**Hand-over after the visit to the distribution centre**

The customer's pickers walk most of the day. They want a low warehouse robot (an AGV) that drives under a storage rack, lifts it and carries it to the picker. We would build 1,500 a year. It is a middle-priced product.

**Racks**
- 880 to 1,000 mm square, up to 600 kg loaded; centre of mass, when carried, up to 1.2 m above the floor and 50 mm off the middle.
- Corner legs leave 800 mm clear on the smallest rack. The underside is 300 mm above the floor, with a code in its middle.
- Carried feet must clear the floor by 25 mm.
- The robot must be able to turn on the spot under a standing rack, and to turn a carried rack half round in 4 s. Lifting may take 5 s.

**Driving**
- 1.8 m/s empty and 1.4 m/s laden; a laden stop within 1.3 m.
- Ramps of 2°, and bumps and hollows of 8 mm. Printed floor codes mark the routes.
- People work nearby: they must be able to stop it from either end, and it must stop if it touches someone ahead or behind.

**Power and service**
- 8 hours on a charge.
- The charger has two sprung pins, 6 mm across, 34 mm apart, 128 mm above the floor. They reach 40 mm past the robot's end and give 30 A. Docking may be 8 mm off.
- No more than 180 kg, for the customer's service hoist.
- Their own technicians change batteries and tyres with hand tools.

**Our side**
We build small industrial vehicles. Our foundry pours without cores, and we can't pay for tools for large plastic mouldings.

The designer's answer:

**A plan that passes the legs and turns between them**

The smallest rack leaves 800 mm between its legs, so their inner corners lie 566 mm from the centre (400 × √2). A round body 950 mm across turns freely but can't drive in. A rectangle of 702 × 950 drives in, but its corners reach 591 mm and strike the legs. I cut two flats on the circle. The body is 702 mm wide and 950 mm long, and nothing reaches beyond 476 mm from the centre. Past the cover screws' heads that leaves 47 mm at each side, and in a turn 90 mm.

The lowered load face is 275 mm high, 25 mm under the rack. A 60 mm stroke brings it to 335 mm and the feet 35 mm off the floor.

**Six wheels on an uneven floor**

Two drive wheels in the middle let the robot turn on the spot, and four casters keep a tall rack upright. Six rigid wheels would leave the drive wheels hanging over a hollow. Sprung drive wheels are the usual answer. But a laden stop from 1.4 m/s in 1.3 m, down a 2° ramp, takes 744 kg × 0.754 m/s² + 255 N = 816 N. At a friction of 0.55 the drive wheels must then press on the floor with 1,480 N. The empty robot is specified at only 1,410 N (144 kg), so such springs would lift it off its casters.

So the load itself presses the drive wheels down. On each side a rocker carries the drive wheel and the front caster, and a balance lever carries the rear caster. Slanting shackles prop one on the other. The lever ratios give the drive wheels 26 % of the weight: 0.26 × 7,300 N / 2 = 950 N each, laden, and the drives' own weight adds a little. A swing of 1.8° each way lets a wheel follow a 9 mm bump and a 10 mm hollow.

The chassis rests on pivots 230 mm ahead of and behind the axle. In a stop at 1.2 m/s² the rack's load line moves 1,200 × 1.2 / 9.81 = 147 mm. With 50 mm of offset that makes 197 mm, still between the pivots. Down a 2° ramp the rack alone reaches 239 mm, but rack and robot together about 200.

Rockers and levers are laser-cut S355, 15.5 mm thick, with turned hubs welded in for the 20 mm pivots.

**Wheel drives**

The laden stop takes 744 kg × 1.2 = 893 N, or 40 N m at each 180 mm wheel. A 2° ramp takes 255 N. A 750 W servo motor through a 15:1 hub gearbox gives 33 N m rated and 70 N m peak, and 3,200 rpm gives 2 m/s. The gearbox lies inside the wheel and carries it on its own bearings. The wheel is a cast aluminium cup with a polyurethane tyre.

If power fails and the tyres grip, the brakes alone stop the robot. Brakes of 4 N m would do so at 1.8 m/s² laden. The load line of rack and robot together would then come within 10 mm of the pivots, and the front casters would see about their full 300 kg; in reverse or on a ramp the chassis might rock onto its buffers. So the motors have brakes of 2.5 N m: 2 × 2.5 × 15 / 0.09 m = 833 N, or 1.1 m/s² laden, which is gentler than the quick stop. Down a 2° ramp, which takes 255 N of it, 0.78 m/s² is left. That is 1.26 m from 1.4 m/s, so the controller holds a laden robot to that speed on ramps. The robot gains speed until they close, so a closing time over 0.02 s would break the 1.3 m; it has to be measured, and the brakes strengthened to suit.

**Lifting round a camera**

One camera reads the floor and another the rack, back to back on the centre line. That rules out a single central screw. Four screws at the corners would fit, but they need four nuts, four thrust bearings and a belt that keeps them in step past the wheels.

I use two cross shafts instead. Four arms, 70 mm long, swing 25.4° each way and raise the frame through four pairs of links; 2 × 70 × sin 25.4° = 60 mm. Tie bars make the rear shaft follow the front one. In a quick stop with the load 50 mm forward, (720 N × 1.0 m + 5,890 N × 0.05 m) / 0.275 m = 3.7 kN moves from the rear links to the front ones. That is more than the 3.4 kN that rests on the rear, so the links are pinned to pull as well as push. Two posts only keep the frame from swaying.

A crank of 31 mm throw drives the front shaft through a connecting rod. Rack, frame and turntable weigh 6.2 kN, so the crank needs 6.2 kN × 0.031 m = 192 N m at mid-stroke, before friction. The motor gives 2.39 × 150 = 358 N m, and the reducer bears 330. It is the same motor as the wheels', and its brake holds 2.5 × 150 = 375 N m. Near each end of the stroke the crank approaches dead centre and the torque falls. The crank runs in its own bearing in the reducer's bracket, so the reducer's shaft carries only torque.

The shafts are 31.75 mm hexagon bar, and slit hubs clamp on the flats. If the whole 434 N m passed one section, the shear would be 72 MPa.

**Turning the rack**

A bought slewing ring with 126 outer teeth carries a 620 mm aluminium plate and a rubber pad. Its open middle serves the upper camera. A 400 W motor, a 20:1 right-angle reducer and a 20-tooth pinion give 140 N m after losses. An evenly filled 1 m rack has an inertia of 600 / 6 = 100 kg m², so 1.4 rad/s² turns it half round in 3.0 s. With all goods along its walls it has 200 kg m², and 4 s then take 157 N m of the drive's 280 N m peak. Nothing electrical sits on the turntable, so there is no slip ring.

**A chassis without cores**

A frame of 8 mm steel plate has about the bending stiffness of an 11 mm aluminium floor, but over 0.6 m² it weighs 38 kg against 18, before any bearing seat is welded on. I choose a sand casting in A356. Ribs, pads and caster towers all rise from the floor with 1.5° of draft, so the mould needs no core. The lift frame is cast too, and the reducer's bracket is ductile iron.

The covers are vacuum-formed ABS, 3.5 mm thick. Moulding is kept for small pieces such as light lenses and window frames. Small brackets and trays are laser-cut sheet.

**Power, stopping and cables**

The battery holds 50.4 V × 39 Ah = 1,970 Wh and stands at the tail between the casters, next to the charging contacts.

A stop button and a rubber safety edge at each end feed a safety relay. The drivers first brake under control, which takes 1.7 s from 2 m/s. After 2 s the relay cuts the torque and closes the brakes.

Along the floor, the lift's 48 V supply runs right of the centre line; signals and the 24 V supplies run left. The wheel motors' leads flex with the rockers, and the turn motor's leads hang in a loop that follows the lift. Each of these leads is tied on its motor and on its driver.

**Assembly and service**

The drive units, lift shafts, lift drive and lift frame are built on the bench and lowered into the chassis. The trays, the battery and most harnesses go in before the frame; wheels, turntable and covers come last.

The shell's 626 mm opening passes over the 620 mm turntable, so eight screws and three plugs free the covers. The turntable overhangs the battery by 60 mm, so it comes off too, by eight screws; then the battery lifts out after its strap. With the covers off, a wheel draws off sideways once a sill, held by two screws, is out of the chassis's edge.

**Check against the brief**

- Payload 600 kg: met in the drives; the castings are to be proof-loaded. The casters see about 250 kg each in a quick stop, or 275 down a 2° ramp, by estimate, against a rating of 300. That is too close to pass unmeasured.
- Fit under the rack, turning and foot clearance: met, with 25, 90 and 35 mm.
- Speed: met, 2 m/s empty and 1.6 laden, or 1.4 laden on a ramp.
- Stop: 1.6² / (2 × 1.2) = 1.07 m, to be tested. It needs a friction of about 0.55, which a dusty floor may not give. If it doesn't, the laden speed must drop to 1.4 m/s, where 0.754 m/s² is enough. Down a 2° ramp even that takes a friction of about 0.5, so ramps must be kept clean.
- Ramp: met; 255 N against 733 N rated.
- Bumps and hollows: not met from standstill at a sharp edge. The drive wheels follow 9 and 10 mm, but the 60 mm caster wheels must also climb an 8 mm edge laden. Two abreast need 2 × 1,350 N × 20.4 / 22 = 2.5 kN, and the drives peak at 1.6 kN. Larger caster wheels must lower that, with size and room to be worked out; crossing at speed is to be tested.
- Floor and rack codes: to be tested. The cameras' lenses stand 86 mm above the floor and 79 mm below the rack.
- Lift: met, about 3 s at 20 mm/s. Half turn: met, 3.0 to 4 s.
- Mass: to be weighed; the specified 144 kg leaves 36 kg in hand.
- Eight hours: to be tested. 1,970 Wh lasts 8.2 h at an estimated mean of 240 W, with no reserve, and two scanners of some 5 W each bring that to 7.9 h. Unless the test shows a mean low enough to leave a reserve for ageing, the battery must hold more; the model still has the 1,970 Wh one.
- Charger: met. The contacts lie 30 mm behind the bumper's face, and their 24 mm heads take a 6 mm pin up to 9 mm off.
- Service with hand tools: met, by screws and plugs. The tyre is poured onto its hub, so the two change together.
- Stopping by hand from either end: not met under a rack. There is a button at each end, but an 880 mm rack overhangs it by 80 mm and a 1,000 mm rack by 140 mm. The buttons must move into recesses in the end panels' faces, which adds a plug to each panel; room for their 40 mm bodies, between the battery and the units on the trays, has to be worked out.
- Stopping on touch: not met. Between its end caps each edge covers 643 of the 702 mm width, so the outermost 30 mm at each side feels nothing, and a 1,000 mm rack reaches 25 mm ahead of the edge. A safety laser scanner at each end must stop the robot before it or its rack touches anyone; fields, room and cost have to be worked out.
- Cost: not costed; it has to be before release.

One more weak spot remains. The slot round the turntable closes to 4.5 mm as it lowers, which can pinch a finger. A soft skirt, flush with the turntable's rim, must keep the slot that narrow at every height; its room above the battery has to be worked out.

The scanners, moved stop buttons, skirt and larger casters aren't yet in the model that follows. All four must be in it before we release the robot.

design.py (build123d, millimetres) builds the pieces and their assembly, and ends with product, the parts list, where each made piece names the folder of its shop programs. Its other words: bodies: what moves as one, the first standing still; joins: how the copies of a body hold; joints: a tree, each at 0 in the pose drawn; stops: copies that meet at the end of a range; loops: pins that close a linkage; couples: gears, screws, belts and cables; rolls: how it runs on the floor; order: each copy with the way it comes from, and how far; show: about six seconds of the product at work; along: threaded on before the wire is fixed; bends: pressed aside as the other moves; carries: the load of its use; yearly: how many are made in a year; spec: the ratings, loads, sizes and flows of such a product; drives: what moves each axis; tools: tool points with their payload; unit: two parts of one bought reducer or screw; harnesses: wires and cables with their ends, holds and runs, cut to length; tolerances: datums, sizes and fits that matter, by piece. Part 1 of 4:

FILE: design.py
"""Shelf-lifting warehouse robot for 600 kg racks. The nose points to -y; the robot's left is +x."""

from functools import cache
from math import acos, asin, atan2, cos, degrees, hypot, pi, radians, sin, sqrt, tan

from build123d import *


# Sheet and plate
THIN, SHEET, WEB, PLATE, SEAT_T, HEAVY = 1.9, 3.04, 4.76, 9.53, 12.7, 19.05
FLAT, THICK = 6, 15.5
ROLLED = {FLAT: 6.35, THICK: 15.88}  # what lies in a pin's grip is faced to thickness from these plates
PITCH = {3: 0.5, 4: 0.7, 5: 0.8, 6: 1, 8: 1.25, 10: 1.5, 12: 1.75}
CLEARANCE = {3: 3.4, 4: 4.5, 5: 5.5, 6: 6.6, 8: 9, 10: 11}
SIDES, ENDS, LEAD_IN, EDGE_BREAK, HOLE_BREAK = (1, -1), (0, 180), 0.6, 0.5, 0.3
DOWEL_D, DOWEL_L, DOWEL_HOLE, DOWEL_SLIP = 8, 20, 11, 8.1  # ISO 2338, shut in between two blind holes
CIRCLIPS = {30: (28.6, 1.6, 1.5, 35.6), 50: (47, 2.15, 2, 57.2)}  # DIN 471: the groove's diameter and width, the ring's thickness and outside

# Skin
BODY_R, HALF_W, CORNER_R, DRAFT = 463, 351, 50, 1.5
DOME_R, DOME_AT, DOME_TOP, EDGE_R = 420, 255, 276, 15
UNDER_Z, STRIP_Z, SKIRT_Z, WALL, SEAM, BOND = 20, 41, 42, 3.5, 1.5, 0.1
WELL_R, LEDGE_Z, OPENING_R, LIP_R, LEDGE_R = 315, 252, 313, 9, 6  # the shell lifts off over the turntable
PANEL_Y, PANEL_TOP, PANEL_R = 255, 197, 12
WINDOW_L, WINDOW_H, WINDOW_R, WINDOW_Z = 124, 52, 4, 128
BEZEL_DEPTH, MOULDED, PANE_T = 14, 2.5, 2
LAMP_D, LAMPS = 4, [(-48, -2), (-48, -13)]  # the obstacle sensor's two signal lamps
LIGHT_L, LIGHT_H, LIGHT_ANGLE, LENS_ROOT_R = 172, 16, 30, MOULDED / 2
LIGHT_Z = PANEL_TOP - LIGHT_H / 2
NOTCH_X, NOTCH_L, NOTCH_H, NOTCH_R = 224.8, 153, LIGHT_H + 0.5, 6  # seen from the end, the way that the panel draws off its light bars
LIGHT_BOARD, LIGHT_DEPTH, LIGHT_HOLES, BOARD_T, BOARD_R = (196, 20), 25, [(-93, 0), (93, 0)], 1.6, 3
STOP_AT, START_AT, DIMPLE, DIMPLE_R, STOP_HOLE, START_HOLE = (388, 22), (390, 35), 7, (4, 8), 22.5, 16.5  # radius and angle; the stop's hole is to IEC 60947-5-1
SIDE_SCREW_Y, END_SCREW_ANGLE, COVER_SCREW_Z = 148, 19, 51
COVER_WASHER, COVER_BOSS_Z = (5.5, 16, 3), 64  # rubber, between the casting's boss and the cover
LAP_ARC, LAP_H, LAP_T, SPLICE, SPLICE_Z = 26, 24, 3, (44, 100), 132
BUMPER_R, BUMPER_ARC, BUMPER_H, BUMPER_Z, EDGE_CAP_ARC = 475, 90, 18, 31, 2.4
RAIL_ANGLES, EDGE_LEAD_ANGLE, EDGE_LEAD_Z, EDGE_LEAD_HOLE = (-42, -24, 0, 24, 42), 12, 34.5, 6
EDGE_GROMMET = (4.2, 6.3, 23)

# Turntable
TABLE_D, TABLE_BORE, PAD_BORE, PAD_T, TABLE_Z = 620, 200, 460, 3, 262.5
DECK_PCD, FLAG_R, FLAG_ANGLE = 540, 280, 45
RING_BORE, RACE_D, RING_H, RING_STEP, INNER_PCD, OUTER_PCD = 240, 302, 30, 5, 268, 336
MODULE, RING_TEETH, PINION_TEETH, PINION_W, BACKLASH, PINION_ANGLE = 3, 126, 20, 25, 0.08, 22.5
PINION_BORE, PINION_KEY, PINION_RECESS, PINION_SEAT, PINION_RISE = 16, (5, 10.3), 24, 18, 19  # DIN 6885 keyway
TURN_RATIO, TURN_DROP, TURN_REACH = 20, 72, 51
GUARD_R, GUARD_BAY_R, GUARD_H, GUARD_T, GUARD_DRAFT, GUARD_BORE, GUARD_BAY_BORE, GUARD_PCD, GUARD_THREAD = 199, 48, 32, 2, 3, 306, 82, 360, 12
BOWL_Z, BOWL_H, BOWL_FLOOR_R, BOWL_RIM_R, BOWL_T, BOWL_HOLE = 205, 53, 80, 108, 2, 60
CAMERA_PANE_D, CAMERA_PANE_T, PANE_RING_BORE, PANE_RING_H = 100, 3, 68, 20

# Chassis
FLOOR_Z, PAD_Z, RIM_Z, RIM_INSET, RIB_Z, RIB_T, ROOT_R = 31, 36, 70, 17, 54, 14, 2.5
CROSS_YS, CROSS_Z, CROSS_T, KEEL_X, KEEL_T, GUSSET_X = (-335, -185, 240), 60, 16, 75, 20, 154.5
CASTER_X, CASTER_Y, CASTER_H, CASTER_D, CASTER_TRAIL, CASTER_PLATE, CASTER_SQUARE, CASTER_PITCH = 200, 315, 84, 60, 20, 5, 84, 68
CASTER_FORK, CASTER_W, CASTER_SEAT_HOLE = 10, 22, 44
TOWER_D, TOWER_BORE, TOWER_Z, TOWER_SCREW_R, TOWER_REACH, TOWER_TURN = 152, 119, 108, 68, 8, 7.5
HOIST_AT, HOIST_Z, SIGHT_HOLE, SLOT_DEPTH, POST_COUNTERBORE = (296, 124), 54, (92, 78), 3, 18
FEED_STRIP_W, FEED_STRIP_SLOPE = 30, 45
FEED_RIB_X, FEED_RIB_T, FEED_RIB_Z = 338, 24, 48  # a rib from each hoisting boss feeds the cover screw's boss and the rim as they freeze
WHEEL_WELL_X, WHEEL_WELL, DOUBLER, DOUBLER_AT = 280, (92, 168), (114, 180), (133, -100)
SILL_GAP, SILL_L, SILL_T, SILL_LAP_Z, SILL_SCREW_Y, SILL_PLAY = 160, 216, ROLLED[THICK], 28, 95, 0.15
SILL_X = HALF_W - 0.3 - SILL_T / 2

# Wheel drives and suspension
WHEEL_D, WHEEL_W, TRACK, HUB_D, HUB_BORE, HUB_WEB, HUB_PILOT, HUB_PCD, WHEEL_RATIO = 180, 50, 600, 160, 144, (38, 46), 40, 62, 15
AXLE_Z = WHEEL_D / 2
DRIVE_X, DRIVE_NECK, DRIVE_BORE, DRIVE_PCD = 262, 24, 100, 116
# On each side a rocker carries the drive wheel and the front caster, a balance lever carries the rear caster, and slanting shackles prop one on the other.
# The chassis rests on their four pivots, and stays level while the load line lies between them; the drive wheels take 26 % of a rack, and follow the floor by 10 each way.
ROCKER_X, ROCKER_R, ROCKER_SWING = DRIVE_X - THICK / 2, 68, 1.8
ROCKER_Y, BALANCE_Y, PIVOT_Z, PIVOT_R, ARM_END_H = -230, 230, 62, 22, 28
SHACKLE_AT, SHACKLE_SLOPE, SHACKLE_L, BALANCE_TOP, HORN_ANGLE = (82, 116), 30, 50, 94, 40
PIVOT_HUB_D, PIVOT_HUB_L, PIVOT_SPIGOT, PIVOT_GRIP = 34, 28, 28, 0.03  # the hub stands outboard of its arm
PIVOT_SEAT, PIVOT_X = THICK + PIVOT_HUB_L, ROCKER_X + PIVOT_HUB_L / 2
PIVOT_BLOCK, PIVOT_SCREW = (64, 45), 22
BUFFER_D, BUFFER_H, BUFFER_STUD, BUMP_AT, REBOUND_Y = 20, 15, 12, (280, -312), 158  # the bump buffers stand under the front casters' seats, and stop the rockers themselves
SPRING_D, SPRING_H, SPRING_SQUEEZE, SPRING_Y = 25, 20, 0.5, 124  # a rubber spring under each balance lever damps the chassis's pitching, either way

# Lift
STROKE, ARM_L, LINK_L, THROW, CONROD_L, LIFT_RATIO = 60, 70, 118, 31, 162, 150
ARM_X, TIE_X, FORK_GAP, BLOCK_X = 120, -62, 14.2, 145
CONROD_X = ARM_X - 1.5 * (THICK + FORK_GAP)
LUG_YS, SHAFT_YS = (-150, 125), (-83, 192)
ARM_CLAMP, LEVER_CLAMP, ROD_EYE_R = (180, -90), (-90, 180), 23  # the ways that a hub's slit and its screw's head face
CLAMP_EAR, CLAMP_SCREW_R, CLAMP_SEAT, CLAMP_THREAD, SLIT = (33, 40), 25, 14, 13, 2
HEX, JOURNAL, PIN_D, PLAY, GAP = 31.75, 20, 16, 0.04, 0.3
LEVER_HUB_R, EYE_R, BAR_W, PIN_BUSH, JOURNAL_BUSH, BUSH_FLANGE = 28, 16, 22, 18, 23, 1.5
PIN_HEAD, CLIP_GROOVE, PIN_TAIL = (22, 4.5), (12, 1.35), 5  # DIN 6799 groove; the lift switches read a pin's head, and the link behind it lies out of their range
BALL_W, BALL_RING_D, BALL_RING_W, BALL_SEAT, BALL_SHOULDER = 14, 30, 10, 29.99, 27.5  # GE 16 spherical plain bearing, in a K7 seat
ROD_LIP = (SEAT_T - BALL_RING_W) / 2
SHORT_GRIP, LONG_GRIP = THICK + 2 * (GAP + FLAT) + 0.2, BALL_W + 2 * THICK + 0.5
COLLAR_L, SHAFT_L, PIVOT_L = 2 * (BLOCK_X - BUSH_FLANGE - GAP), 328, 84
# Tubes space the hubs along each shaft, and a circlip outside each arm shuts the row
HEX_L, COLLAR_D, SHAFT_GROOVE, SPACER_D, SPACER_WALL = 2 * ARM_X + THICK - 0.6, 30, ARM_X + THICK / 2 + 0.1, 41.275, 2.1
SPACERS = {"Arm spacer": ARM_X + TIE_X - THICK, "Fork spacer": FORK_GAP, "Front spacer": CONROD_X - TIE_X - FORK_GAP / 2 - 1.5 * THICK, "Rear spacer": ARM_X - TIE_X - THICK}
BLOCK_L, BLOCK_FOOT, BLOCK_R, BLOCK_SCREW = 80, 15, 20, 30
CRANK_Y, CRANK_Z, CRANK_X, CRANK_BORE, CRANK_KEY, CRANK_HUB_R = -245, 150, 15.6, 32, (10, 19.3), 29  # DIN 6885 keyway
BRACKET_X, BRACKET_Z, BRACKET_W, BRACKET_L, BRACKET_FOOT, BRACKET_BORE, BRACKET_PCD, BRACKET_SCREWS = 10, 61, 116, 204, 20, 90, 130, (-90, -70, 70, 90)
LIFT_REDUCER_L, LIFT_PILOT_H, LIFT_SHAFT_END = 158, 5, 55
# The crank runs in its own bearing, in the bore that also centres the reducer: that bearing takes the rod's force, and the key only the torque.
# Crank and bearing are shut in between the collar of the reducer's shaft and the housing's lip
CRANK_BEARING, BRACKET_T, HOUSING_D, HOUSING_L, HOUSING_SEAT, HOUSING_LIP = (50, 90, 30.2), 18.5, 108, 43, 41, 83  # DIN 628-3, 3210
CRANK_GRIP, CRANK_COLLAR = 0.01, (20.5, 1)
CRANK_SEAT, CRANK_PIN_Z = BRACKET_X + HOUSING_SEAT - CRANK_X, CONROD_X - BALL_W / 2 - CRANK_X
CRANK_WEB, CRANK_T, CRANK_CLIP_Z = CRANK_SEAT + 3, CRANK_PIN_Z - CRANK_COLLAR[1], CRANK_PIN_Z + FORK_GAP
CRANK_GROOVE = CRANK_SEAT - CRANK_BEARING[2] - CIRCLIPS[CRANK_BEARING[0]][1]
SET_SCREW_Z = CRANK_SEAT + 8
POST_AT, POST_D, POST_BODY, POST_Z, POST_SPIGOT, GUIDE_Z, GUIDE_L, GUIDE_BUSH = (201, -105), 25, 38.1, 72, 26, 135, 50, 28
GUIDE_BUSH_L, GUIDE_PLAY = 20, 0.3  # the links level the frame: short, easy bushes only keep it from swaying
CAP_D, CAP_T, CAP_ROOM = 37, 8, 42
LIFT_BUFFER = (24, 36, 5)  # the crank's dead centres lie 1 past each end of the stroke: the buffers give so much, and the drive can't jam
FRAME_Z = TABLE_Z - RING_H - RING_STEP
FRAME_D, FRAME_BORE, FRAME_UNDER, FRAME_WEB, TURN_SEAT_Z, TURN_SEAT_D, TURN_BORE, TURN_PCD = 344, 232, 200, 14, 215.5, 88, 50, 70
BEAM_W, WING = 56, [(110, 8), (250, 45), (250, 125), (203, 229), (110, 122)]
SWING = degrees(asin(STROKE / 2 / ARM_L))
ARM_REACH = ARM_L * cos(radians(SWING))
ARM_TIP_Z, LEVER_TIP_Z = AXLE_Z - STROKE / 2, AXLE_Z + ARM_REACH
LINK_LEAN = degrees(asin((SHAFT_YS[0] - ARM_REACH - LUG_YS[0]) / LINK_L))
LUG_Z = ARM_TIP_Z + LINK_L * cos(radians(LINK_LEAN))
POST_SHOULDER, POST_TOP = GUIDE_Z - LIFT_BUFFER[2], GUIDE_Z + GUIDE_L + STROKE + LIFT_BUFFER[2]

# Electrics
BATTERY, BATTERY_Y, STRAP_W, STRAP_FOOT, STRAP_SCREW_X = (234, 150, 180), 325, 30, 142, CASTER_X - TOWER_SCREW_R
TRAY_Z, TRAY_BEND_R = TOWER_Z + WEB, 6
CLINCH_SHANK, CLINCH_BODY, NUT_NOTCH = (5.4, 0.9), (7.9, 2), (30, 11.2, 5)  # self-clinching nut M4, and the notch across a tower's wall that clears one
STRAP_PAD_T, STRAP_SQUEEZE = 10, 3.2
STRAP_HALF, STRAP_H = BATTERY[0] / 2 + 1, PAD_Z + BATTERY[2] + STRAP_PAD_T - STRAP_SQUEEZE - TRAY_Z
CAMERA, CAMERA_H, CAMERA_ZS, CAMERA_PITCH = 76, 40, (122, 185), 60
MAST_H, MAST_FOOT, MAST_SCREW, MAST_HOLE = 165, 36, 24, 24
STAND_W, STAND_H, STAND_FOOT, STAND_SCREW, STAND_HOLES, SENSOR_Y, CHARGE_Y = 76, 62, 28, 19, [(-25, 52), (25, 52)], -392, 429
CHARGE_BLOCK, CONTACT_X, CONTACT_D, CONTACT_HEAD, CONTACT_SHANK = (120, 76, 12), 17, 24, 4, 26
SERVICE_ANGLE, SERVICE_R, SERVICE_W, SERVICE_H, SERVICE_Z, SERVICE_PITCH, MAIN_SWITCH_L, SOCKET_L = 22, 444, 116, 42, 132, 28, 22, 16
SWITCH_X, SWITCH_W, SWITCH_H, SWITCH_FOOT, SWITCH_L, SWITCH_GAP, SWITCH_SCREWS = 168, 26, 96, 46, 45, 2, [(0, 24), (0, 38)]
TRAVEL_DRIVER_AT, LIFT_DRIVER_AT, TURN_DRIVER_AT, COMPUTER_AT, SPEAKER_AT = (0, 112), (-204, -100), (179, 334), (-192, -332), (80, -268)
RELAY_AT, CONVERTER_AT, FUSES_AT, CONTACTOR_AT = (152, -356), (-295, 238), (-228, 247), (-195, 352)
RESISTOR_AT, RESISTOR_EARS, PRECHARGE_AT, PRECHARGE_EARS = (-45, -270), [(0, -39), (0, 39)], (-262, 312), [(-21, 0), (21, 0)]
PRECHARGE_RELAY_AT, PRECHARGE_RELAY_EARS = (-187, 221), [(0, -24), (0, 24)]
TRAVEL_EARS, DRIVER_EARS, COMPUTER_EARS = [(x, y) for x in (-16, 16) for y in (-61, 61)], [(0, -41), (0, 41)], [(-56, 0), (56, 0)]
RELAY_EARS, CONVERTER_EARS, FUSES_EARS, CONTACTOR_EARS = [(-44, 0), (44, 0)], [(0, -39), (0, 39)], [(0, -47), (0, 47)], [(-28, 0), (28, 0)]
SPEAKER_EARS = [(x, y) for x in (-27, 27) for y in (-27, 27)]
CONTROL_AT, CONTROL_BOARD, STANDOFF = (215, -260), (150, 96), 12
CONTROL_HOLES = [(x, y) for x in (-70, 0, 70) for y in (-43, 43)]
CONTROL_TRAY = [(98, -202), (98, -392), (200, -392), (322, -292), (322, -202)]
POWER_TRAY = [(-330, 292), (-330, 190), (-172, 190), (-172, 245), (-122, 286), (-122, 406)]  # and on to the tongue that carries its flange
UNIT_TRAY = [(122, 286), (275, 286), (275, 350), (238, 383), (205, 392), (122, 392)]
TRAY_ANGLES = (100, 145, 195, 270)  # of the screws on a caster's tower
# Cable tie mounts: x, y and turn
FLOOR_MOUNTS = {"left front": (54, -125, 0), "left middle": (54, -2, 0), "left rear": (54, 140, 0), "right front": (-54, -125, 0), "right middle": (-54, 20, 0), "right rear": (-54, 140, 0)}
RIB_MOUNTS = {"tail right": (-88, CROSS_YS[2], 90), "tail middle": (-3, CROSS_YS[2], 90), "tail left": (95, CROSS_YS[2], 90),
              "nose": (114, CROSS_YS[1], 90), "nose right": (-108, CROSS_YS[1], 90)}
TIE_MOUNTS = FLOOR_MOUNTS | RIB_MOUNTS
CONTROL_TRAY_MOUNTS, POWER_TRAY_MOUNTS = {"tray side": (114, -280, 0), "tray front": (122, -320, 90)}, {"coil": (-168, 278, 0), "aux": (-238, 345, 0), "service": (-151, 280, 0)}
TIE_BRIDGE = (12, 8)
CABLE_POST_AT, CABLE_POST, CABLE_POST_SCREWS, CABLE_POST_TIE = (102, 224), (16, 175, 42), [(0, 24), (0, 35)], 167
# A bracket on each moving motor and on its driver has a finger for either lead's tie, so far out from the case
LEAD_FOOT, LEAD_SCREWS, LEAD_REACH, PLUG_REACH = (24, 20), [(-6, 13), (6, 13)], 20, 30
LEADS = [(24, THIN + 4.5), (47, THIN + 2.5)]  # power, encoder
PLUG_STANDS = (14, 8)  # out of their sockets

CUT, COMMON = Mode.SUBTRACT, Mode.INTERSECT
STANDING = (Align.CENTER, Align.CENTER, Align.MIN)
MIDDLE = [(0, 0)]


# Patterns and frames

def polar(r, angle):
    return r * cos(radians(angle)), r * sin(radians(angle))


def circle_of(pcd, count, start=0.0):
    return [polar(pcd / 2, start + k * 360 / count) for k in range(count)]


def square_of(pitch):
    return [(a * pitch / 2, b * pitch / 2) for a in SIDES for b in SIDES]


def about(centres, points):
    return [(cx + x, cy + y) for cx, cy in centres for x, y in points]


def toward(origin, z_dir, x_dir=None):
    return Location(Plane(origin=origin, x_dir=x_dir, z_dir=z_dir))


def point(frame, local=(0, 0, 0)):
    return [round(v, 3) for v in (frame * Pos(*local)).position]


def direction(frame, local=(0, 0, 1)):
    return [round(v, 5) for v in (frame * Pos(*local)).position - frame.position]


def across(x, y, z, turn=0.0, side=1):
    """A frame whose z runs across the robot toward that side, and whose x points to the tail before the turn."""
    return toward((x, y, z), (side, 0, 0), (0, *polar(1, turn)))


def skin_r(z, inset=0.0):
    return BODY_R - inset - (z - UNDER_Z) * tan(radians(DRAFT))


def on_end(angle, z, inset=0.0, lean=0.0):
    """A frame on a round end, so many degrees left of the nose: z points out and y up."""
    return Rot(0, 0, angle) * Pos(0, -skin_r(z, inset), z) * Rot(90 - lean, 0, 0)


def on_side(side, y, z, inset=0.0):
    return Pos(side * (skin_r(z, inset) - BODY_R + HALF_W), y, z) * Rot(0, 0, side * 90) * Rot(90 - DRAFT, 0, 0)


def on_dome(r, angle):
    slope = asin((r - DOME_AT) / DOME_R)
    return Rot(0, 0, angle) * Pos(0, -r, DOME_TOP - DOME_R * (1 - cos(slope))) * Rot(degrees(slope), 0, 0)


def on_tower(caster, angles):
    """Places on the wall round a caster, at angles from outboard toward the robot's end."""
    return [(caster[0] / CASTER_X * (CASTER_X + x), caster[1] / CASTER_Y * (CASTER_Y + y)) for x, y in (polar(TOWER_SCREW_R, a) for a in angles)]


def crank_angle(lift):
    """Where the crank points, in degrees up from +y, at that height of the frame."""
    dy, dz = SHAFT_YS[0] + lift - STROKE / 2 - CRANK_Y, AXLE_Z + sqrt(ARM_L**2 - (lift - STROKE / 2) ** 2) - CRANK_Z
    return degrees(atan2(dz, dy) + acos((THROW**2 + dy**2 + dz**2 - CONROD_L**2) / (2 * THROW * hypot(dy, dz))))


def horn_angle(swing):
    """Where a balance lever's eye stands, in radians up from the line of the pivots, with the rocker turned by so many degrees."""
    dy, dz = SHACKLE_AT[0] - ROCKER_Y, SHACKLE_AT[1] - PIVOT_Z
    dy, dz = polar(hypot(dy, dz), degrees(atan2(dz, dy)) + swing)
    dy, horn = BALANCE_Y - ROCKER_Y - dy, hypot(BALANCE_Y - HORN_AT[0], HORN_AT[1] - PIVOT_Z)
    return atan2(dz, dy) + acos((horn**2 + dy**2 + dz**2 - SHACKLE_L**2) / (2 * horn * hypot(dy, dz)))


HORN_AT = about([SHACKLE_AT], [polar(SHACKLE_L, SHACKLE_SLOPE)])[0]
BUMP_Z = round(CASTER_H - BUFFER_H - (ROCKER_Y - BUMP_AT[1] + BUFFER_D / 2) * tan(radians(ROCKER_SWING)), 1)
BELLY_Z = round(PAD_Z + BUFFER_H + (BALANCE_Y - REBOUND_Y + BUFFER_D / 2) * tan(horn_angle(0) - horn_angle(-ROCKER_SWING)), 1)
CASTERS = [(a * CASTER_X, b * CASTER_Y) for b in (-1, 1) for a in SIDES]
POSTS = [(s * POST_AT[0], s * POST_AT[1]) for s in SIDES]
PIVOTS = [(s * PIVOT_X, y) for y in (ROCKER_Y, BALANCE_Y) for s in SIDES]
BUMPS, REBOUNDS = [(s * BUMP_AT[0], BUMP_AT[1]) for s in SIDES], [(s * ROCKER_X, REBOUND_Y) for s in SIDES]
SPRINGS = [(s * ROCKER_X, SPRING_Y) for s in SIDES]
SILL_HOLES = [(s * SILL_X, k * SILL_SCREW_Y) for s in SIDES for k in SIDES]
FIXTURE_HOLES = [(s * x, y) for x, y in ((75, -385), (115, -40), (115, 40), (35, 350)) for s in SIDES]  # the casting is screwed down by these to be milled
HOISTS = [(a * HOIST_AT[0], b * HOIST_AT[1]) for a in SIDES for b in SIDES]
LUGS = [(s * ARM_X, y) for y in LUG_YS for s in SIDES]
ARM_TIPS = [(s * ARM_X, y - ARM_REACH, ARM_TIP_Z) for y in SHAFT_YS for s in SIDES]
LEVER_TIPS = [(y - STROKE / 2, LEVER_TIP_Z) for y in SHAFT_YS]
CRANK_PIN = about([(CRANK_Y, CRANK_Z)], [polar(THROW, crank_angle(0))])[0]
PINION_AT = polar(MODULE * (RING_TEETH + PINION_TEETH) / 2, PINION_ANGLE)
FLAG_AT, DECK_HOLES = polar(FLAG_R, FLAG_ANGLE), circle_of(DECK_PCD, 8, 22.5)
GUARD_HOLES = circle_of(GUARD_PCD, 4, 45)
LAP_R = skin_r(PANEL_TOP, WALL + BOND / 2) / cos(radians(DRAFT))
BATTERY_DOWELS = [(s * 80, BATTERY_Y + 30) for s in SIDES]
SWITCH_Y = ARM_TIPS[0][1]
RING_DOWELS = circle_of(INNER_PCD, 2, 22.5)
# Bearing blocks: x of the face that carries the bush's flange, y, and the side to which the block lies from there
BLOCKS = [(s * BLOCK_X, y, s) for y in SHAFT_YS for s in SIDES]
PIVOT_BLOCKS = [(x + k * (PIVOT_SEAT / 2 + GAP + BUSH_FLANGE), y, k) for x, y in PIVOTS for k in SIDES]
BLOCK_DOWELS = [(x + s * HEAVY / 2, y) for x, y, s in BLOCKS + PIVOT_BLOCKS]
BLOCK_HOLES = about(BLOCK_DOWELS[:4], [(0, k * BLOCK_SCREW) for k in SIDES])
PIVOT_HOLES = about(BLOCK_DOWELS[4:], [(0, k * PIVOT_SCREW) for k in SIDES])
TRAY_SCREWS = [on_tower(caster, TRAY_ANGLES[:count]) for caster, count in zip(CASTERS, (4, 3, 3, 4))]
BRACKET_HOLES = [(BRACKET_X + HEAVY / 2, CRANK_Y + y) for y in BRACKET_SCREWS]
MAST_HOLES = [(s * 25, -CAMERA / 2 - MAST_SCREW) for s in SIDES]
STAND_FEET = [(s * 14, y) for y in (SENSOR_Y + STAND_SCREW, CHARGE_Y - STAND_SCREW) for s in SIDES]
SWITCH_FEET = [(SWITCH_X + y, SWITCH_Y) for _, y in SWITCH_SCREWS]
CABLE_POSTS = [Pos(s * CABLE_POST_AT[0], CABLE_POST_AT[1], PAD_Z) * Rot(0, 0, 180) for s in SIDES]
CABLE_POST_FEET = [tuple(point(post, screw)[:2]) for post in CABLE_POSTS for screw in CABLE_POST_SCREWS]
SERVICE_FLANGE = Rot(0, 0, 180 + SERVICE_ANGLE) * Pos(0, -SERVICE_R)
SERVICE_HOLES = [SERVICE_FLANGE * toward((k * SERVICE_PITCH, 0, SERVICE_Z - TOWER_Z), (0, -1, 0), (1, 0, 0)) for k in (-1, 0, 1)]
STRAP_HOLES = [(s * STRAP_SCREW_X, CASTER_Y) for s in SIDES]
SOUND_HOLES = about([SPEAKER_AT], MIDDLE + circle_of(36, 8))
COVER_SCREWS = [on_side(s, k * SIDE_SCREW_Y, COVER_SCREW_Z) for s in SIDES for k in SIDES]
COVER_SCREWS += [on_end(end + s * END_SCREW_ANGLE, COVER_SCREW_Z, lean=DRAFT) for end in ENDS for s in SIDES]
RAIL_SCREWS = [Rot(0, 0, end + a) * Pos(0, -BODY_R - SHEET, BUMPER_Z) * Rot(90, 0, 0) for end in ENDS for a in RAIL_ANGLES]
EDGE_LEADS = [Rot(0, 0, end + EDGE_LEAD_ANGLE) * Pos(0, -BODY_R - SHEET, EDGE_LEAD_Z) * Rot(90, 0, 0) for end in ENDS]
STOPS = [on_dome(STOP_AT[0], STOP_AT[1] + end) * Pos(0, 0, -DIMPLE) for end in ENDS]
START = on_dome(*START_AT)
LIGHTS = [on_end(end + s * LIGHT_ANGLE, LIGHT_Z) for end in ENDS for s in SIDES]

# The chassis's machined pads: middle, size along x, size along y
PADS = [((s * (BLOCK_X + HEAVY / 2), y), 23, 88) for y in SHAFT_YS for s in SIDES]
PADS += [(pivot, 61 + PIVOT_HUB_L, 70) for pivot in PIVOTS] + [((s * 80, BATTERY_Y), 30, 130) for s in SIDES]
PADS += [((s * ROCKER_X, (SPRING_Y + REBOUND_Y) / 2), 30, 64) for s in SIDES] + [(tuple(point(post, (0, 22))[:2]), 22, 46) for post in CABLE_POSTS]
PADS += [((0, -58), 84, 40), (TRAVEL_DRIVER_AT, 56, 140), (LIFT_DRIVER_AT, 60, 96), (SPEAKER_AT, 72, 72), (RESISTOR_AT, 50, 92)]
PADS += [((0, SENSOR_Y + 16), 76, 30), ((0, CHARGE_Y - 16), 76, 30), ((SWITCH_X + 28, SWITCH_Y), 40, 24)]
# Low strips feed each pad from a rib, a boss or the rim as it freezes: from, to
FEED_STRIPS = [((s * x0, y), (s * x1, y)) for s in SIDES for x0, x1, y in (
    (KEEL_X, BLOCK_X + HEAVY / 2, CABLE_POST_FEET[0][1]), (PIVOT_X, HALF_W - 10, ROCKER_Y), (PIVOT_X, HALF_W - 10, BALANCE_Y), (ROCKER_X, HOIST_AT[0], SPRING_Y + 2))]
FEED_STRIPS += [((x0, y), (x1, y)) for x0, x1, y in (
    (-KEEL_X, KEEL_X, -58), (-KEEL_X, KEEL_X, TRAVEL_DRIVER_AT[1]), (-KEEL_X, *LIFT_DRIVER_AT), (RESISTOR_AT[0], *SPEAKER_AT))]
FEED_STRIPS += [((x, y0), (x, y1)) for x, y0, y1 in (
    *[(x, CROSS_YS[2], BATTERY_Y) for x, _ in BATTERY_DOWELS], (BRACKET_X + HEAVY / 2, CROSS_YS[0], SENSOR_Y + 16), (0, CHARGE_Y - 16, BODY_R - 10))]
# The chassis's tapped holes: thread, top, bottom, places
CHASSIS_TAPS = [
    (12, HOIST_Z, UNDER_Z, HOISTS),
    (8, PAD_Z, UNDER_Z, BLOCK_HOLES + PIVOT_HOLES),
    (6, PAD_Z, UNDER_Z, REBOUNDS + SPRINGS),
    (5, PAD_Z, UNDER_Z, MAST_HOLES + STAND_FEET + SWITCH_FEET + CABLE_POST_FEET),
    (5, STRIP_Z, SILL_LAP_Z, SILL_HOLES),
    (4, PAD_Z, UNDER_Z, about([TRAVEL_DRIVER_AT], TRAVEL_EARS) + about([LIFT_DRIVER_AT], DRIVER_EARS) + about([SPEAKER_AT], SPEAKER_EARS) + about([RESISTOR_AT], RESISTOR_EARS)),
    (4, FLOOR_Z, UNDER_Z, [m[:2] for m in FLOOR_MOUNTS.values()]),
]
# and its blind ones: thread, top, depth, places
CHASSIS_BLIND_TAPS = [
    (10, BRACKET_Z, 18, BRACKET_HOLES),
    (6, BUMP_Z, 14, BUMPS),
    (5, TOWER_Z, 13, sum(TRAY_SCREWS, STRAP_HOLES)),
    (4, CROSS_Z, 10, [m[:2] for m in RIB_MOUNTS.values()]),
]
# The holes that come out under the floor: diameter, places
FLOOR_MOUTHS = [(thread, places) for thread, _, bottom, places in CHASSIS_TAPS if bottom == UNDER_Z] + [(CLEARANCE[6], FIXTURE_HOLES), (CLEARANCE[8], SOUND_HOLES)]
# The trays' clinch nuts; a unit tray has the holes for either unit, and nuts in those that it needs
UNIT_TRAY_NUTS = about([TURN_DRIVER_AT], DRIVER_EARS) + about([(-COMPUTER_AT[0], -COMPUTER_AT[1])], COMPUTER_EARS)
CONTROL_TRAY_NUTS = about([RELAY_AT], RELAY_EARS) + [m[:2] for m in CONTROL_TRAY_MOUNTS.values()]
POWER_TRAY_NUTS = about([CONVERTER_AT], CONVERTER_EARS) + about([FUSES_AT], FUSES_EARS) + about([CONTACTOR_AT], CONTACTOR_EARS)
POWER_TRAY_NUTS += about([PRECHARGE_AT], PRECHARGE_EARS) + about([PRECHARGE_RELAY_AT], PRECHARGE_RELAY_EARS) + [m[:2] for m in POWER_TRAY_MOUNTS.values()]
TRAY_NUTS = {"Control tray-1": CONTROL_TRAY_NUTS, "Unit tray-2": about([COMPUTER_AT], COMPUTER_EARS), "Unit tray-1": about([TURN_DRIVER_AT], DRIVER_EARS), "Power tray-1": POWER_TRAY_NUTS}
NUT_NOTCHES = [Pos(cx, cy) * Rot(0, 0, degrees(atan2(y - cy, x - cx))) * Pos(TOWER_SCREW_R, 0) for (cx, cy), nuts in zip(CASTERS, TRAY_NUTS.values())
               for x, y in nuts if abs(hypot(x - cx, y - cy) - TOWER_SCREW_R) < NUT_NOTCH[0] / 2]


# Features, added to the part that is being built

def rounds(d, z0, z1, at=MIDDLE, mode=Mode.ADD):
    with Locations(*at), Locations((0, 0, z0)):
        Cylinder(d / 2, z1 - z0, align=STANDING, mode=mode)


def holes(d, z0, z1, at=MIDDLE):
    rounds(d, z0, z1, at, CUT)


def countersinks(d, z, at=MIDDLE, under=False, mode=CUT):
    with Locations(*at), Locations(Pos(0, 0, z) * Rot(0 if under else 180, 0, 0)):
        Cone(d / 2, d / 4, d / 4, align=STANDING, mode=mode)


def lead_ins(d, z, at=MIDDLE, under=False):
    countersinks(d + 2 * LEAD_IN, z, at, under)


def dowel_holes(z, at, d=DOWEL_D):
    holes(d, z - DOWEL_HOLE, z, at)
    with Locations(*at), Locations(Pos(0, 0, z - DOWEL_HOLE) * Rot(180, 0, 0)):
        Cone(d / 2, 0, 0.3 * d, align=STANDING, mode=CUT)


def blocks(length, width, z0, z1, at=MIDDLE, r=0.0, draft=0.0, mode=Mode.ADD):
    with BuildSketch(Plane.XY.offset(z0), mode=Mode.PRIVATE) as plan:
        with Locations(*at):
            RectangleRounded(length, width, r) if r else Rectangle(length, width)
    extrude(plan.sketch, z1 - z0, taper=draft, mode=mode)


def bosses(d, z0, z1, at=MIDDLE, draft=DRAFT, mode=Mode.ADD):
    """Cast bosses, d across at z0, that narrow toward z1."""
    with Locations(*at), Locations(Pos(0, 0, z0) * Rot(0 if z1 > z0 else 180, 0, 0)):
        Cone(d / 2, d / 2 - abs(z1 - z0) * tan(radians(draft)), abs(z1 - z0), align=STANDING, mode=mode)


def hanging(outline, top, bottom):
    """A cast block that narrows downward."""
    block = extrude(outline, top - bottom, taper=DRAFT, mode=Mode.PRIVATE)
    mirror(block, about=Plane.XY.offset(top / 2))


def rib(a, b, width, z0, z1):
    middle = Pos((a[0] + b[0]) / 2, (a[1] + b[1]) / 2) * Rot(0, 0, degrees(atan2(b[1] - a[1], b[0] - a[0])))
    blocks(hypot(b[0] - a[0], b[1] - a[1]), width, z0, z1, [middle], width / 3, DRAFT)


def turned(profile, mode=Mode.ADD):
    """Revolves a closed profile of (diameter, z) points about z."""
    with BuildSketch(Plane.XZ, mode=Mode.PRIVATE) as section:
        Polygon(*[(d / 2, z) for d, z in profile], align=None)
    revolve(section.sketch, Axis.Z, mode=mode)


def two_eyes(r0, r1, length):
    """The outline of a lever: an eye at the origin and one along x, joined by their tangents."""
    lean = degrees(acos((r0 - r1) / length))
    (x0, y0), (x1, y1) = polar(r0, lean), polar(r1, lean)
    with BuildSketch(mode=Mode.PRIVATE) as outline:
        with BuildLine():
            ThreePointArc((x0, y0), (-r0, 0), (x0, -y0))
            Line((x0, -y0), (length + x1, -y1))
            ThreePointArc((length + x1, -y1), (length + r1, 0), (length + x1, y1))
            Line((length + x1, y1), (x0, y0))
        make_face()
    return outline.sketch


def corners_of(sketch):
    """The vertices at which an outline has a kink."""
    def kinked(vertex):
        a, b = (e % (0 if (e @ 0 - Vector(vertex)).length < 0.01 else 1) for e in sketch.edges() if e.distance_to(vertex) < 0.001)
        return a.cross(b).length > 0.05

    return sketch.vertices().filter_by(kinked)


def gear_outline(teeth):
    """Involute teeth of 20 degrees, one of them on +x."""
    pitch_r, pressure = MODULE * teeth / 2, radians(20)
    base_r, root_r, tip_r = pitch_r * cos(pressure), pitch_r - 1.25 * MODULE, pitch_r + MODULE
    foot_r = max(base_r, root_r)

    def half(r):
        roll = acos(base_r / r)
        return degrees((pi * MODULE / 2 - BACKLASH) / (2 * pitch_r) + tan(pressure) - pressure - tan(roll) + roll)

    radii, edges = [foot_r + (tip_r - foot_r) * f for f in (0, 0.1, 0.3, 0.6, 1)], []
    for middle in (k * 360 / teeth for k in range(teeth)):
        rising, falling = ([polar(r, middle + s * half(r)) for r in radii] for s in (-1, 1))
        gap = [middle + half(foot_r), middle + 180 / teeth, middle + 360 / teeth - half(foot_r)]
        edges += [Edge.make_spline([Vector(p) for p in rising]), Edge.make_three_point_arc(rising[-1], polar(tip_r, middle), falling[-1])]
        edges += [Edge.make_spline([Vector(p) for p in falling[::-1]]), Edge.make_three_point_arc(*[polar(root_r, a) for a in gap])]
        if foot_r > root_r:
            edges += [Edge.make_line(polar(foot_r, a), polar(root_r, a)) for a in gap[::2]]
    return Face(Wire(edges))


def angle_bracket(width, height, foot, t, r=None):
    """A bent angle: its foot lies on z = 0 toward +y, and the back of its web on y = 0."""
    r = r or t
    with BuildSketch(Plane.YZ, mode=Mode.PRIVATE) as section:
        Polygon((0, 0), (foot, 0), (foot, t), (t, t), (t, height), (0, height), align=None)
        fillet(section.vertices().sort_by_distance((t, t, 0))[0], r)
        fillet(section.vertices().sort_by_distance((0, 0, 0))[0], r + t)
    extrude(section.sketch, width / 2, both=True)


def in_web(points):
    return [toward((x, 0, z), (0, 1, 0)) for x, z in points]


# Covers

@cache
def prism(inset, z0, z1, draft=DRAFT):
    """The body's plan, a circle with two flats, drawn up from z0."""
    inset += BODY_R - skin_r(z0)
    with BuildPart(mode=Mode.PRIVATE) as body:
        with BuildSketch(Plane.XY.offset(z0)) as plan:
            Circle(BODY_R - inset)
            Rectangle(2 * (HALF_W - inset), 3 * BODY_R, mode=COMMON)
            fillet(plan.vertices(), CORNER_R - inset)
        extrude(amount=z1 - z0, taper=draft)
    return body.part


@cache
def skin(inset, bottom=SKIRT_Z):
    """The whole cover as a solid, so far inside its outer face."""
    with BuildPart(mode=Mode.PRIVATE) as body:
        add(prism(inset, bottom, DOME_TOP + 10))
        with BuildSketch(Plane.XZ) as dome:
            with Locations((DOME_AT, DOME_TOP - DOME_R)):
                Circle(DOME_R - inset)
            Rectangle(DOME_AT, DOME_TOP, align=Align.MIN)
            Rectangle(BUMPER_R, DOME_TOP, align=Align.MIN, mode=COMMON)
            Polygon((0, LEDGE_Z - inset), (WELL_R - 1 + inset, LEDGE_Z - inset), (WELL_R + 1 + inset, LEDGE_Z + 40), (0, LEDGE_Z + 40), align=None, mode=CUT)
            fillet(dome.vertices().sort_by_distance((WELL_R, DOME_TOP, 0))[0], LIP_R - inset)
            fillet(dome.vertices().sort_by_distance((WELL_R, LEDGE_Z - inset, 0))[0], LEDGE_R + inset)
        revolve(axis=Axis.Z, mode=COMMON)
        shoulder = body.faces().filter_by(lambda f: f.geom_type in (GeomType.TORUS, GeomType.REVOLUTION))
        fillet(shoulder.edges().filter_by(lambda e: min(hypot(v.X, v.Y) for v in e.vertices()) > WELL_R + 15), EDGE_R - inset)
        with Locations(*STOPS), Locations((0, 0, -inset)):
            Cone(22 + inset / 2, 36 + inset / 2, 20, align=STANDING, mode=CUT)
        dimples = body.edges().filter_by(lambda e: all(min((e @ t - stop.position).length for stop in STOPS) < 35 for t in (0, 0.5, 1)) and e.length > 12)
        floors, rims = dimples.filter_by(GeomType.CIRCLE), dimples.filter_by(GeomType.CIRCLE, reverse=True)
        fillet(floors, DIMPLE_R[0] + inset)
        fillet(rims, DIMPLE_R[1] - inset)
    return body.part


def panel_room(more=0.0):
    """What the nose panel takes of the skin."""
    with BuildPart(mode=Mode.PRIVATE) as room:
        with BuildSketch(Plane.YZ):
            with Locations((more - PANEL_Y, PANEL_TOP + more)):
                RectangleRounded(BODY_R, 2 * PANEL_TOP, PANEL_R + more, align=Align.MAX)
        extrude(amount=BODY_R, both=True)
    return room.part


def light_notch(less, above):
    with BuildSketch(mode=Mode.PRIVATE) as notch:
        SlotOverall(LIGHT_L - 2 * less, LIGHT_H - 2 * less)
        Rectangle(LIGHT_L - 2 * less, LIGHT_H / 2 + above, align=(Align.CENTER, Align.MIN))
    return notch.sketch


def barrel(z, inset):
    """The round end of the skin as a solid, in the frame of a fitting at that height."""
    with BuildPart(mode=Mode.PRIVATE) as body:
        with Locations(on_end(0, z).inverse() * Pos(0, 0, z - 100)):
            Cone(skin_r(z - 100, inset), skin_r(z + 100, inset), 200, align=STANDING)
    return body.part


def curved(outline, z, outer, inner, draft=0.0):
    """A pad of that outline, between two depths under the round end."""
    with BuildPart(mode=Mode.PRIVATE) as pad:
        extrude(Pos(0, 0, -20) * outline, 25, taper=draft)
        add(barrel(z, outer), mode=COMMON)
        add(barrel(z, inner), mode=CUT)
    return pad.part


def outline_of(length, width, r):
    with BuildSketch(mode=Mode.PRIVATE) as outline:
        RectangleRounded(length, width, r)
    return outline.sketch


def make_shell():
    with BuildPart() as shell:
        add(skin(0))
        add(skin(WALL, UNDER_Z), mode=CUT)
        holes(2 * OPENING_R, PANEL_TOP, DOME_TOP)
        with PolarLocations(0, 2):
            add(panel_room(SEAM), mode=CUT)
        holes(STOP_HOLE, -8, 2, STOPS)
        holes(START_HOLE, -8, 2, [START])
        holes(CLEARANCE[6], -8, 2, COVER_SCREWS[:4])
    return shell.part


def make_end_panel():
    with BuildPart() as panel:
        add(prism(0, SKIRT_Z, LEDGE_Z))
        add(prism(WALL, UNDER_Z, DOME_TOP), mode=CUT)
        add(panel_room(), mode=COMMON)
        extrude(on_end(0, WINDOW_Z) * outline_of(WINDOW_L, WINDOW_H, WINDOW_R), 20, both=True, mode=CUT)
        with BuildSketch(Plane.XZ):
            with Locations(*[(s * NOTCH_X, PANEL_TOP) for s in SIDES]):
                RectangleRounded(NOTCH_L, 2 * NOTCH_H, NOTCH_R)
        extrude(amount=BODY_R, mode=CUT)
        holes(CLEARANCE[6], -8, 2, COVER_SCREWS[4:6])
    return panel.part


def make_tail_panel():  # an end panel with a second window, for the main switch, the brake release and its socket
    with BuildPart() as panel:
        add(make_end_panel())
        extrude(on_end(SERVICE_ANGLE, WINDOW_Z) * outline_of(WINDOW_L, WINDOW_H, WINDOW_R), 20, both=True, mode=CUT)
    return panel.part


def make_lap_strip():
    with BuildPart() as strip:
        with BuildSketch(Plane.XZ.rotated((0, 0, -90 - LAP_ARC / 2))):
            with Locations((LAP_R - LAP_T / 2, 0)):
                Rectangle(LAP_T, LAP_H)
        revolve(axis=Axis.Z, revolution_arc=LAP_ARC)
    return strip.part


def make_splice_plate():
    with BuildPart() as plate:
        blocks(*SPLICE, -LAP_T, 0, r=4)
    return plate.part


def bar_edges(lens, depth):
    """The edges that run round a light's bar, so deep under the skin."""
    def on_bar(p):
        return abs(p.X) < LIGHT_L / 2 and abs(skin_r(LIGHT_Z + p.Y, depth) - hypot(p.X, skin_r(LIGHT_Z) + p.Z)) < 0.01

    return lens.edges().filter_by(lambda e: all(on_bar(e @ t) for t in (0, 0.5, 1)))


def make_light_lens():
    back = WALL + BOND + MOULDED
    with BuildPart() as lens:
        bosses(7, -LIGHT_DEPTH, -8, LIGHT_HOLES, draft=-1)
        add(barrel(LIGHT_Z, back - 1), mode=COMMON)
        add(curved(outline_of(LIGHT_L + 30, LIGHT_H + 18, 4), LIGHT_Z, WALL + BOND, back))  # bonding flange
        add(curved(light_notch(0.25, 0.2), LIGHT_Z, 1, back - 1, 0.5))
        add(curved(outline_of(LIGHT_L - 0.6, LIGHT_H - 0.6, 7.4), LIGHT_Z, -2, 2, 1))
        add(curved(outline_of(LIGHT_L - 5, LIGHT_H - 5, 5), LIGHT_Z, MOULDED - 2, back + 1, 1), mode=CUT)
        for depth, r in ((WALL + BOND, LENS_ROOT_R), (MOULDED - 2, LENS_ROOT_R), (back, LENS_ROOT_R + MOULDED)):
            fillet(bar_edges(lens, depth), r)  # the bar's root, and the floor and mouth of its hollow
        holes(2.4, -LIGHT_DEPTH, -LIGHT_DEPTH + 9, LIGHT_HOLES)
    return lens.part


def make_bezel():
    with BuildPart() as bezel:
        blocks(WINDOW_L - 0.8, WINDOW_H - 0.8, -BEZEL_DEPTH, 2, r=WINDOW_R - 0.4, draft=-1)
        add(barrel(WINDOW_Z, WALL + 1), mode=COMMON)
        add(curved(outline_of(WINDOW_L, WINDOW_H, WINDOW_R), WINDOW_Z, 0, WALL + 2, 0.7))
        add(curved(outline_of(WINDOW_L + 20, WINDOW_H + 20, 6), WINDOW_Z, WALL + BOND, WALL + BOND + MOULDED))  # bonding flange
        blocks(WINDOW_L - 5.5, WINDOW_H - 5.5, MOULDED - BEZEL_DEPTH, 2, r=1.5, draft=-1, mode=CUT)
        blocks(WINDOW_L - 15, WINDOW_H - 15, -BEZEL_DEPTH, 0, r=2, draft=-1, mode=CUT)
    return bezel.part


def make_sensor_window():
    with BuildPart() as pane:
        blocks(WINDOW_L - 6.5, WINDOW_H - 6.5, 0, PANE_T, r=2)
        holes(LAMP_D, 0, PANE_T, LAMPS)
    return pane.part


def rail_rolled():
    with BuildPart(mode=Mode.PRIVATE) as strip:
        with BuildSketch(Plane.XZ.rotated((0, 0, -90 - BUMPER_ARC / 2))):
            with Locations((BODY_R + SHEET / 2, BUMPER_Z)):
                Rectangle(SHEET, BUMPER_H)
        revolve(axis=Axis.Z, revolution_arc=BUMPER_ARC)
    return strip.part


def make_bumper_rail():
    with BuildPart() as rail:
        add(rail_rolled())
        chamfer(rail.faces().filter_by(Plane.XY).edges(), EDGE_BREAK)
        holes(CLEARANCE[4], -5, 1, RAIL_SCREWS[:5])
        holes(EDGE_LEAD_HOLE, -5, 1, EDGE_LEADS[:1])
    return rail.part


def bowl_body(inset, height):
    flare = atan2(BOWL_RIM_R - BOWL_FLOOR_R, BOWL_H)
    with BuildPart(mode=Mode.PRIVATE) as body:
        bosses(2 * (BOWL_FLOOR_R + inset * tan(flare) - inset / cos(flare)), inset, height, draft=-degrees(flare))
        fillet(body.edges().sort_by(Axis.Z)[0], 10 - inset)
    return body.part


def make_camera_bowl():
    with BuildPart() as bowl:
        add(bowl_body(0, BOWL_H))
        add(bowl_body(BOWL_T, BOWL_H + 1), mode=CUT)
        holes(BOWL_HOLE, 0, BOWL_T)
        holes(CLEARANCE[3], 0, BOWL_T, square_of(CAMERA_PITCH))
    return bowl.part


def make_window_ring():
    with BuildPart() as ring:
        rounds(CAMERA_PANE_D, 0, PANE_RING_H)
        holes(PANE_RING_BORE, 0, PANE_RING_H)
        holes(CLEARANCE[3], 0, PANE_RING_H, square_of(CAMERA_PITCH))
    return ring.part

def make_camera_window():
    with BuildPart() as pane:
        rounds(CAMERA_PANE_D, 0, CAMERA_PANE_T)
        holes(CLEARANCE[3] + 0.2, 0, CAMERA_PANE_T, square_of(CAMERA_PITCH))
    return pane.part


def make_turntable_plate():
    with BuildPart() as plate:
        rounds(TABLE_D, 0, PLATE)
        holes(TABLE_BORE, 0, PLATE)
        chamfer(plate.edges().filter_by(GeomType.CIRCLE), EDGE_BREAK)
        holes(CLEARANCE[8], 0, PLATE, circle_of(OUTER_PCD, 8))
        countersinks(17.92, PLATE, circle_of(OUTER_PCD, 8))  # ISO 10642 M8
        holes(8, 0, PLATE, DECK_HOLES + [FLAG_AT])
        lead_ins(8, PLATE, DECK_HOLES + [FLAG_AT])
    return plate.part


def guard_body(inset, height):
    with BuildPart(mode=Mode.PRIVATE) as body:
        with BuildSketch(Plane.XY.offset(inset)) as plan:
            Circle(GUARD_R - inset)
            with Locations(PINION_AT):
                Circle(GUARD_BAY_R - inset)
            fillet(corners_of(plan), 15 + inset)
        extrude(amount=height - inset)
        draft(body.faces().filter_by(GeomType.CYLINDER), Plane.XY.offset(inset), -GUARD_DRAFT)
        fillet(body.edges().group_by(Axis.Z)[0], 5 - inset)
    return body.part


def make_gear_guard():  # a pan on the lift frame that shuts in the ring's teeth and the pinion, and catches their grease
    with BuildPart() as guard:
        add(guard_body(0, GUARD_H))
        add(guard_body(GUARD_T, GUARD_H + 1), mode=CUT)
        holes(GUARD_BORE, 0, GUARD_T)
        holes(GUARD_BAY_BORE, 0, GUARD_T, [PINION_AT])
        holes(CLEARANCE[5], 0, GUARD_T, GUARD_HOLES)
    return guard.part


def make_top_pad():
    with BuildPart() as pad:
        rounds(TABLE_D - 2, 0, PAD_T)
        holes(PAD_BORE, 0, PAD_T)
        holes(12, 0, PAD_T, DECK_HOLES)
    return pad.part


# Chassis: only its edge shows

def tower(x, y, top):
    """The wall round a caster, which carries a tray; it is open outboard, where the caster's arm passes."""
    with BuildPart(mode=Mode.PRIVATE) as wall:
        with BuildSketch(Plane.XY.offset(FLOOR_Z - 1)) as plan:
            Circle(TOWER_D / 2)
            split(bisect_by=Plane.YZ.offset(TOWER_REACH), keep=Keep.BOTTOM)
            fillet(plan.vertices().group_by(Axis.X)[-1], 4)
        extrude(amount=top - FLOOR_Z + 1, taper=DRAFT)
    return Pos(x, y) * Rot(0, 0, 180 * (x < 0) + TOWER_TURN * (1 if x * y > 0 else -1)) * wall.part


def chassis_casting(stock=0.0):
    """The chassis as cast, with so much stock on the faces that are milled."""
    root, under, pad_inset = FLOOR_Z - 1, UNDER_Z - stock, WALL + COVER_WASHER[2]
    nose, front, rear = CROSS_YS
    with BuildPart(mode=Mode.PRIVATE) as casting:
        add(prism(pad_inset + 1.5, root, RIM_Z))
        blocks(3 * HALF_W, SILL_L, root, RIM_Z, draft=-DRAFT, mode=CUT)
        add(prism(0, under, STRIP_Z))
        add(prism(RIM_INSET, FLOOR_Z, RIM_Z + 1, -DRAFT), mode=CUT)
        seat = BODY_R - skin_r(root, pad_inset + 12)
        blocks(24, 26, root, COVER_BOSS_Z, [(a * (HALF_W - seat), b * SIDE_SCREW_Y) for a in SIDES for b in SIDES], 4, DRAFT)
        blocks(26, 24, root, COVER_BOSS_Z, [Rot(0, 0, end + s * END_SCREW_ANGLE) * Pos(0, BODY_R - seat) for end in ENDS for s in SIDES], 4, DRAFT)
        add([tower(*caster, TOWER_Z + stock) for caster in CASTERS])
        bosses(46, root, POST_Z + stock, POSTS)
        bosses(28, root, BUMP_Z + stock, BUMPS)
        bosses(36, root, HOIST_Z + stock, HOISTS)
        for x, y in HOISTS:
            rib((x, y), (x / HOIST_AT[0] * FEED_RIB_X, y / HOIST_AT[1] * SIDE_SCREW_Y), FEED_RIB_T, root, FEED_RIB_Z)
        for y, half in ((nose, 135), (front, 216), (rear, 134)):
            rib((-half, y), (half, y), CROSS_T, root, CROSS_Z)
        for s in SIDES:
            for a, b, width in (((KEEL_X, front), (KEEL_X, rear), KEEL_T), ((120, 239), (160, 267), RIB_T), ((GUSSET_X, -132), (GUSSET_X, -262), RIB_T)):
                rib((s * a[0], a[1]), (s * b[0], b[1]), width, root, RIB_Z)
        rib((BRACKET_X + HEAVY / 2, front), (BRACKET_X + HEAVY / 2, -85), KEEL_T, root, RIB_Z)
        for middle, length, width in PADS:
            blocks(length, width, root, PAD_Z + stock, [middle], 8, DRAFT)
        blocks(HEAVY + 16, BRACKET_L + 10, root, BRACKET_Z + SLOT_DEPTH, [(BRACKET_X + HEAVY / 2, CRANK_Y)], 4, DRAFT)
        blocks(*DOUBLER, root, PAD_Z - 1, [DOUBLER_AT], 8, DRAFT)  # the floor is thicker where it takes the connecting rod's thrust
        floor = casting.faces().filter_by(Plane.XY).filter_by_position(Axis.Z, FLOOR_Z - 0.1, FLOOR_Z + 0.1)
        fillet(floor.edges(), ROOT_R)
        with BuildSketch(Plane.XY.offset(root)):
            for (x0, y0), (x1, y1) in FEED_STRIPS:
                with Locations(((x0 + x1) / 2, (y0 + y1) / 2)):
                    Rectangle(abs(x1 - x0) or FEED_STRIP_W, abs(y1 - y0) or FEED_STRIP_W)
        extrude(amount=PAD_Z - 1 - root, taper=FEED_STRIP_SLOPE)
        bosses(TOWER_BORE, 0, TOWER_Z + 5, CASTERS, -DRAFT, CUT)
        for size, places in ((WHEEL_WELL, [(s * WHEEL_WELL_X, 0) for s in SIDES]), (SIGHT_HOLE, MIDDLE)):
            blocks(*size, 0, RIM_Z, places, 8, -DRAFT, CUT)
    return casting.part


@cache
def chassis_milled():
    """The casting with its slots and gaps."""
    with BuildPart(mode=Mode.PRIVATE) as milled:
        add(chassis_casting())
        blocks(HEAVY + 1, BRACKET_L + 12, BRACKET_Z, RIM_Z, [(BRACKET_X + HEAVY / 2, CRANK_Y)], mode=CUT)
        # With a sill off, its wheel draws out sideways through this gap
        blocks(80, SILL_GAP, UNDER_Z, RIM_Z, [(s * HALF_W, 0) for s in SIDES], mode=CUT)
        blocks(48, SILL_L, UNDER_Z, SILL_LAP_Z, [(s * HALF_W, 0) for s in SIDES], 6.35, mode=CUT)
        blocks(*NUT_NOTCH[:2], TOWER_Z - NUT_NOTCH[2], TOWER_Z, NUT_NOTCHES, mode=CUT)
    return milled.part


def floor_face(chassis):
    return chassis.faces().sort_by(Axis.Z)[0]


def make_chassis():
    with BuildPart() as chassis:
        add(chassis_milled())
        chamfer(floor_face(chassis).edges(), EDGE_BREAK)
        holes(POST_D, POST_Z - POST_SPIGOT - 2, POST_Z, POSTS)
        lead_ins(POST_D, POST_Z, POSTS)
        holes(CLEARANCE[10], UNDER_Z, POST_Z, POSTS)
        holes(POST_COUNTERBORE, UNDER_Z, FLOOR_Z, POSTS)
        lead_ins(POST_COUNTERBORE, UNDER_Z, POSTS, under=True)
        holes(CLEARANCE[6], UNDER_Z, PAD_Z, FIXTURE_HOLES)
        holes(CLEARANCE[8], UNDER_Z, PAD_Z, SOUND_HOLES)
        dowel_holes(PAD_Z, BLOCK_DOWELS + BATTERY_DOWELS)
        for thread, top, bottom, places in CHASSIS_TAPS:
            holes(thread, bottom, top, places)
        for thread, top, depth, places in CHASSIS_BLIND_TAPS:
            holes(thread, top - depth, top, places)
        holes(5, -WALL - 19, -WALL + 1, COVER_SCREWS)
        holes(4, -SHEET - 12, -SHEET + 1, RAIL_SCREWS)
        holes(EDGE_LEAD_HOLE, -SHEET - RIM_INSET - 3, 0, EDGE_LEADS)
        with BuildPart(mode=CUT):
            for d, places in FLOOR_MOUTHS:
                countersinks(d + 2 * HOLE_BREAK, UNDER_Z, places, under=True, mode=Mode.ADD)
    return chassis.part


def sill_outline():
    with BuildSketch(mode=Mode.PRIVATE) as outline:
        with Locations((0, UNDER_Z)):
            Rectangle(SILL_GAP - 2 * SILL_PLAY, STRIP_Z - UNDER_Z, align=(Align.CENTER, Align.MIN))
            Rectangle(SILL_L - 2 * SILL_PLAY, SILL_LAP_Z - UNDER_Z, align=(Align.CENTER, Align.MIN))
    return outline.sketch


def make_sill():  # it continues the chassis's edge
    places = [toward((s * SILL_SCREW_Y, UNDER_Z, SILL_T / 2), (0, -1, 0)) for s in SIDES]
    with BuildPart() as sill:
        extrude(sill_outline(), SILL_T)
        holes(CLEARANCE[5], UNDER_Z - SILL_LAP_Z, 0, places)
        countersinks(11.2, 0, places)  # ISO 10642 M5
    return sill.part


# Wheel drives and suspension

def make_wheel_hub():
    inner, outer = HUB_WEB
    with BuildPart() as hub:
        turned([(HUB_BORE, 0), (HUB_D, 0), (HUB_D, WHEEL_W), (HUB_BORE, WHEEL_W), (HUB_BORE - 8, outer), (HUB_PILOT, outer),
                (HUB_PILOT, inner + 0.5), (HUB_PILOT + 1, inner), (HUB_BORE - 12, inner), (HUB_BORE - 4, inner - 4)])
        holes(CLEARANCE[5], inner, outer, circle_of(HUB_PCD, 8))
        holes(6, inner, outer, circle_of(HUB_PCD, 2, 22.5))  # jacking threads
    return hub.part


def make_tyre():
    with BuildPart() as tyre:
        rounds(WHEEL_D, 0, WHEEL_W)
        fillet(tyre.edges().filter_by(GeomType.CIRCLE), 4)
        holes(HUB_D, 0, WHEEL_W)
    return tyre.part
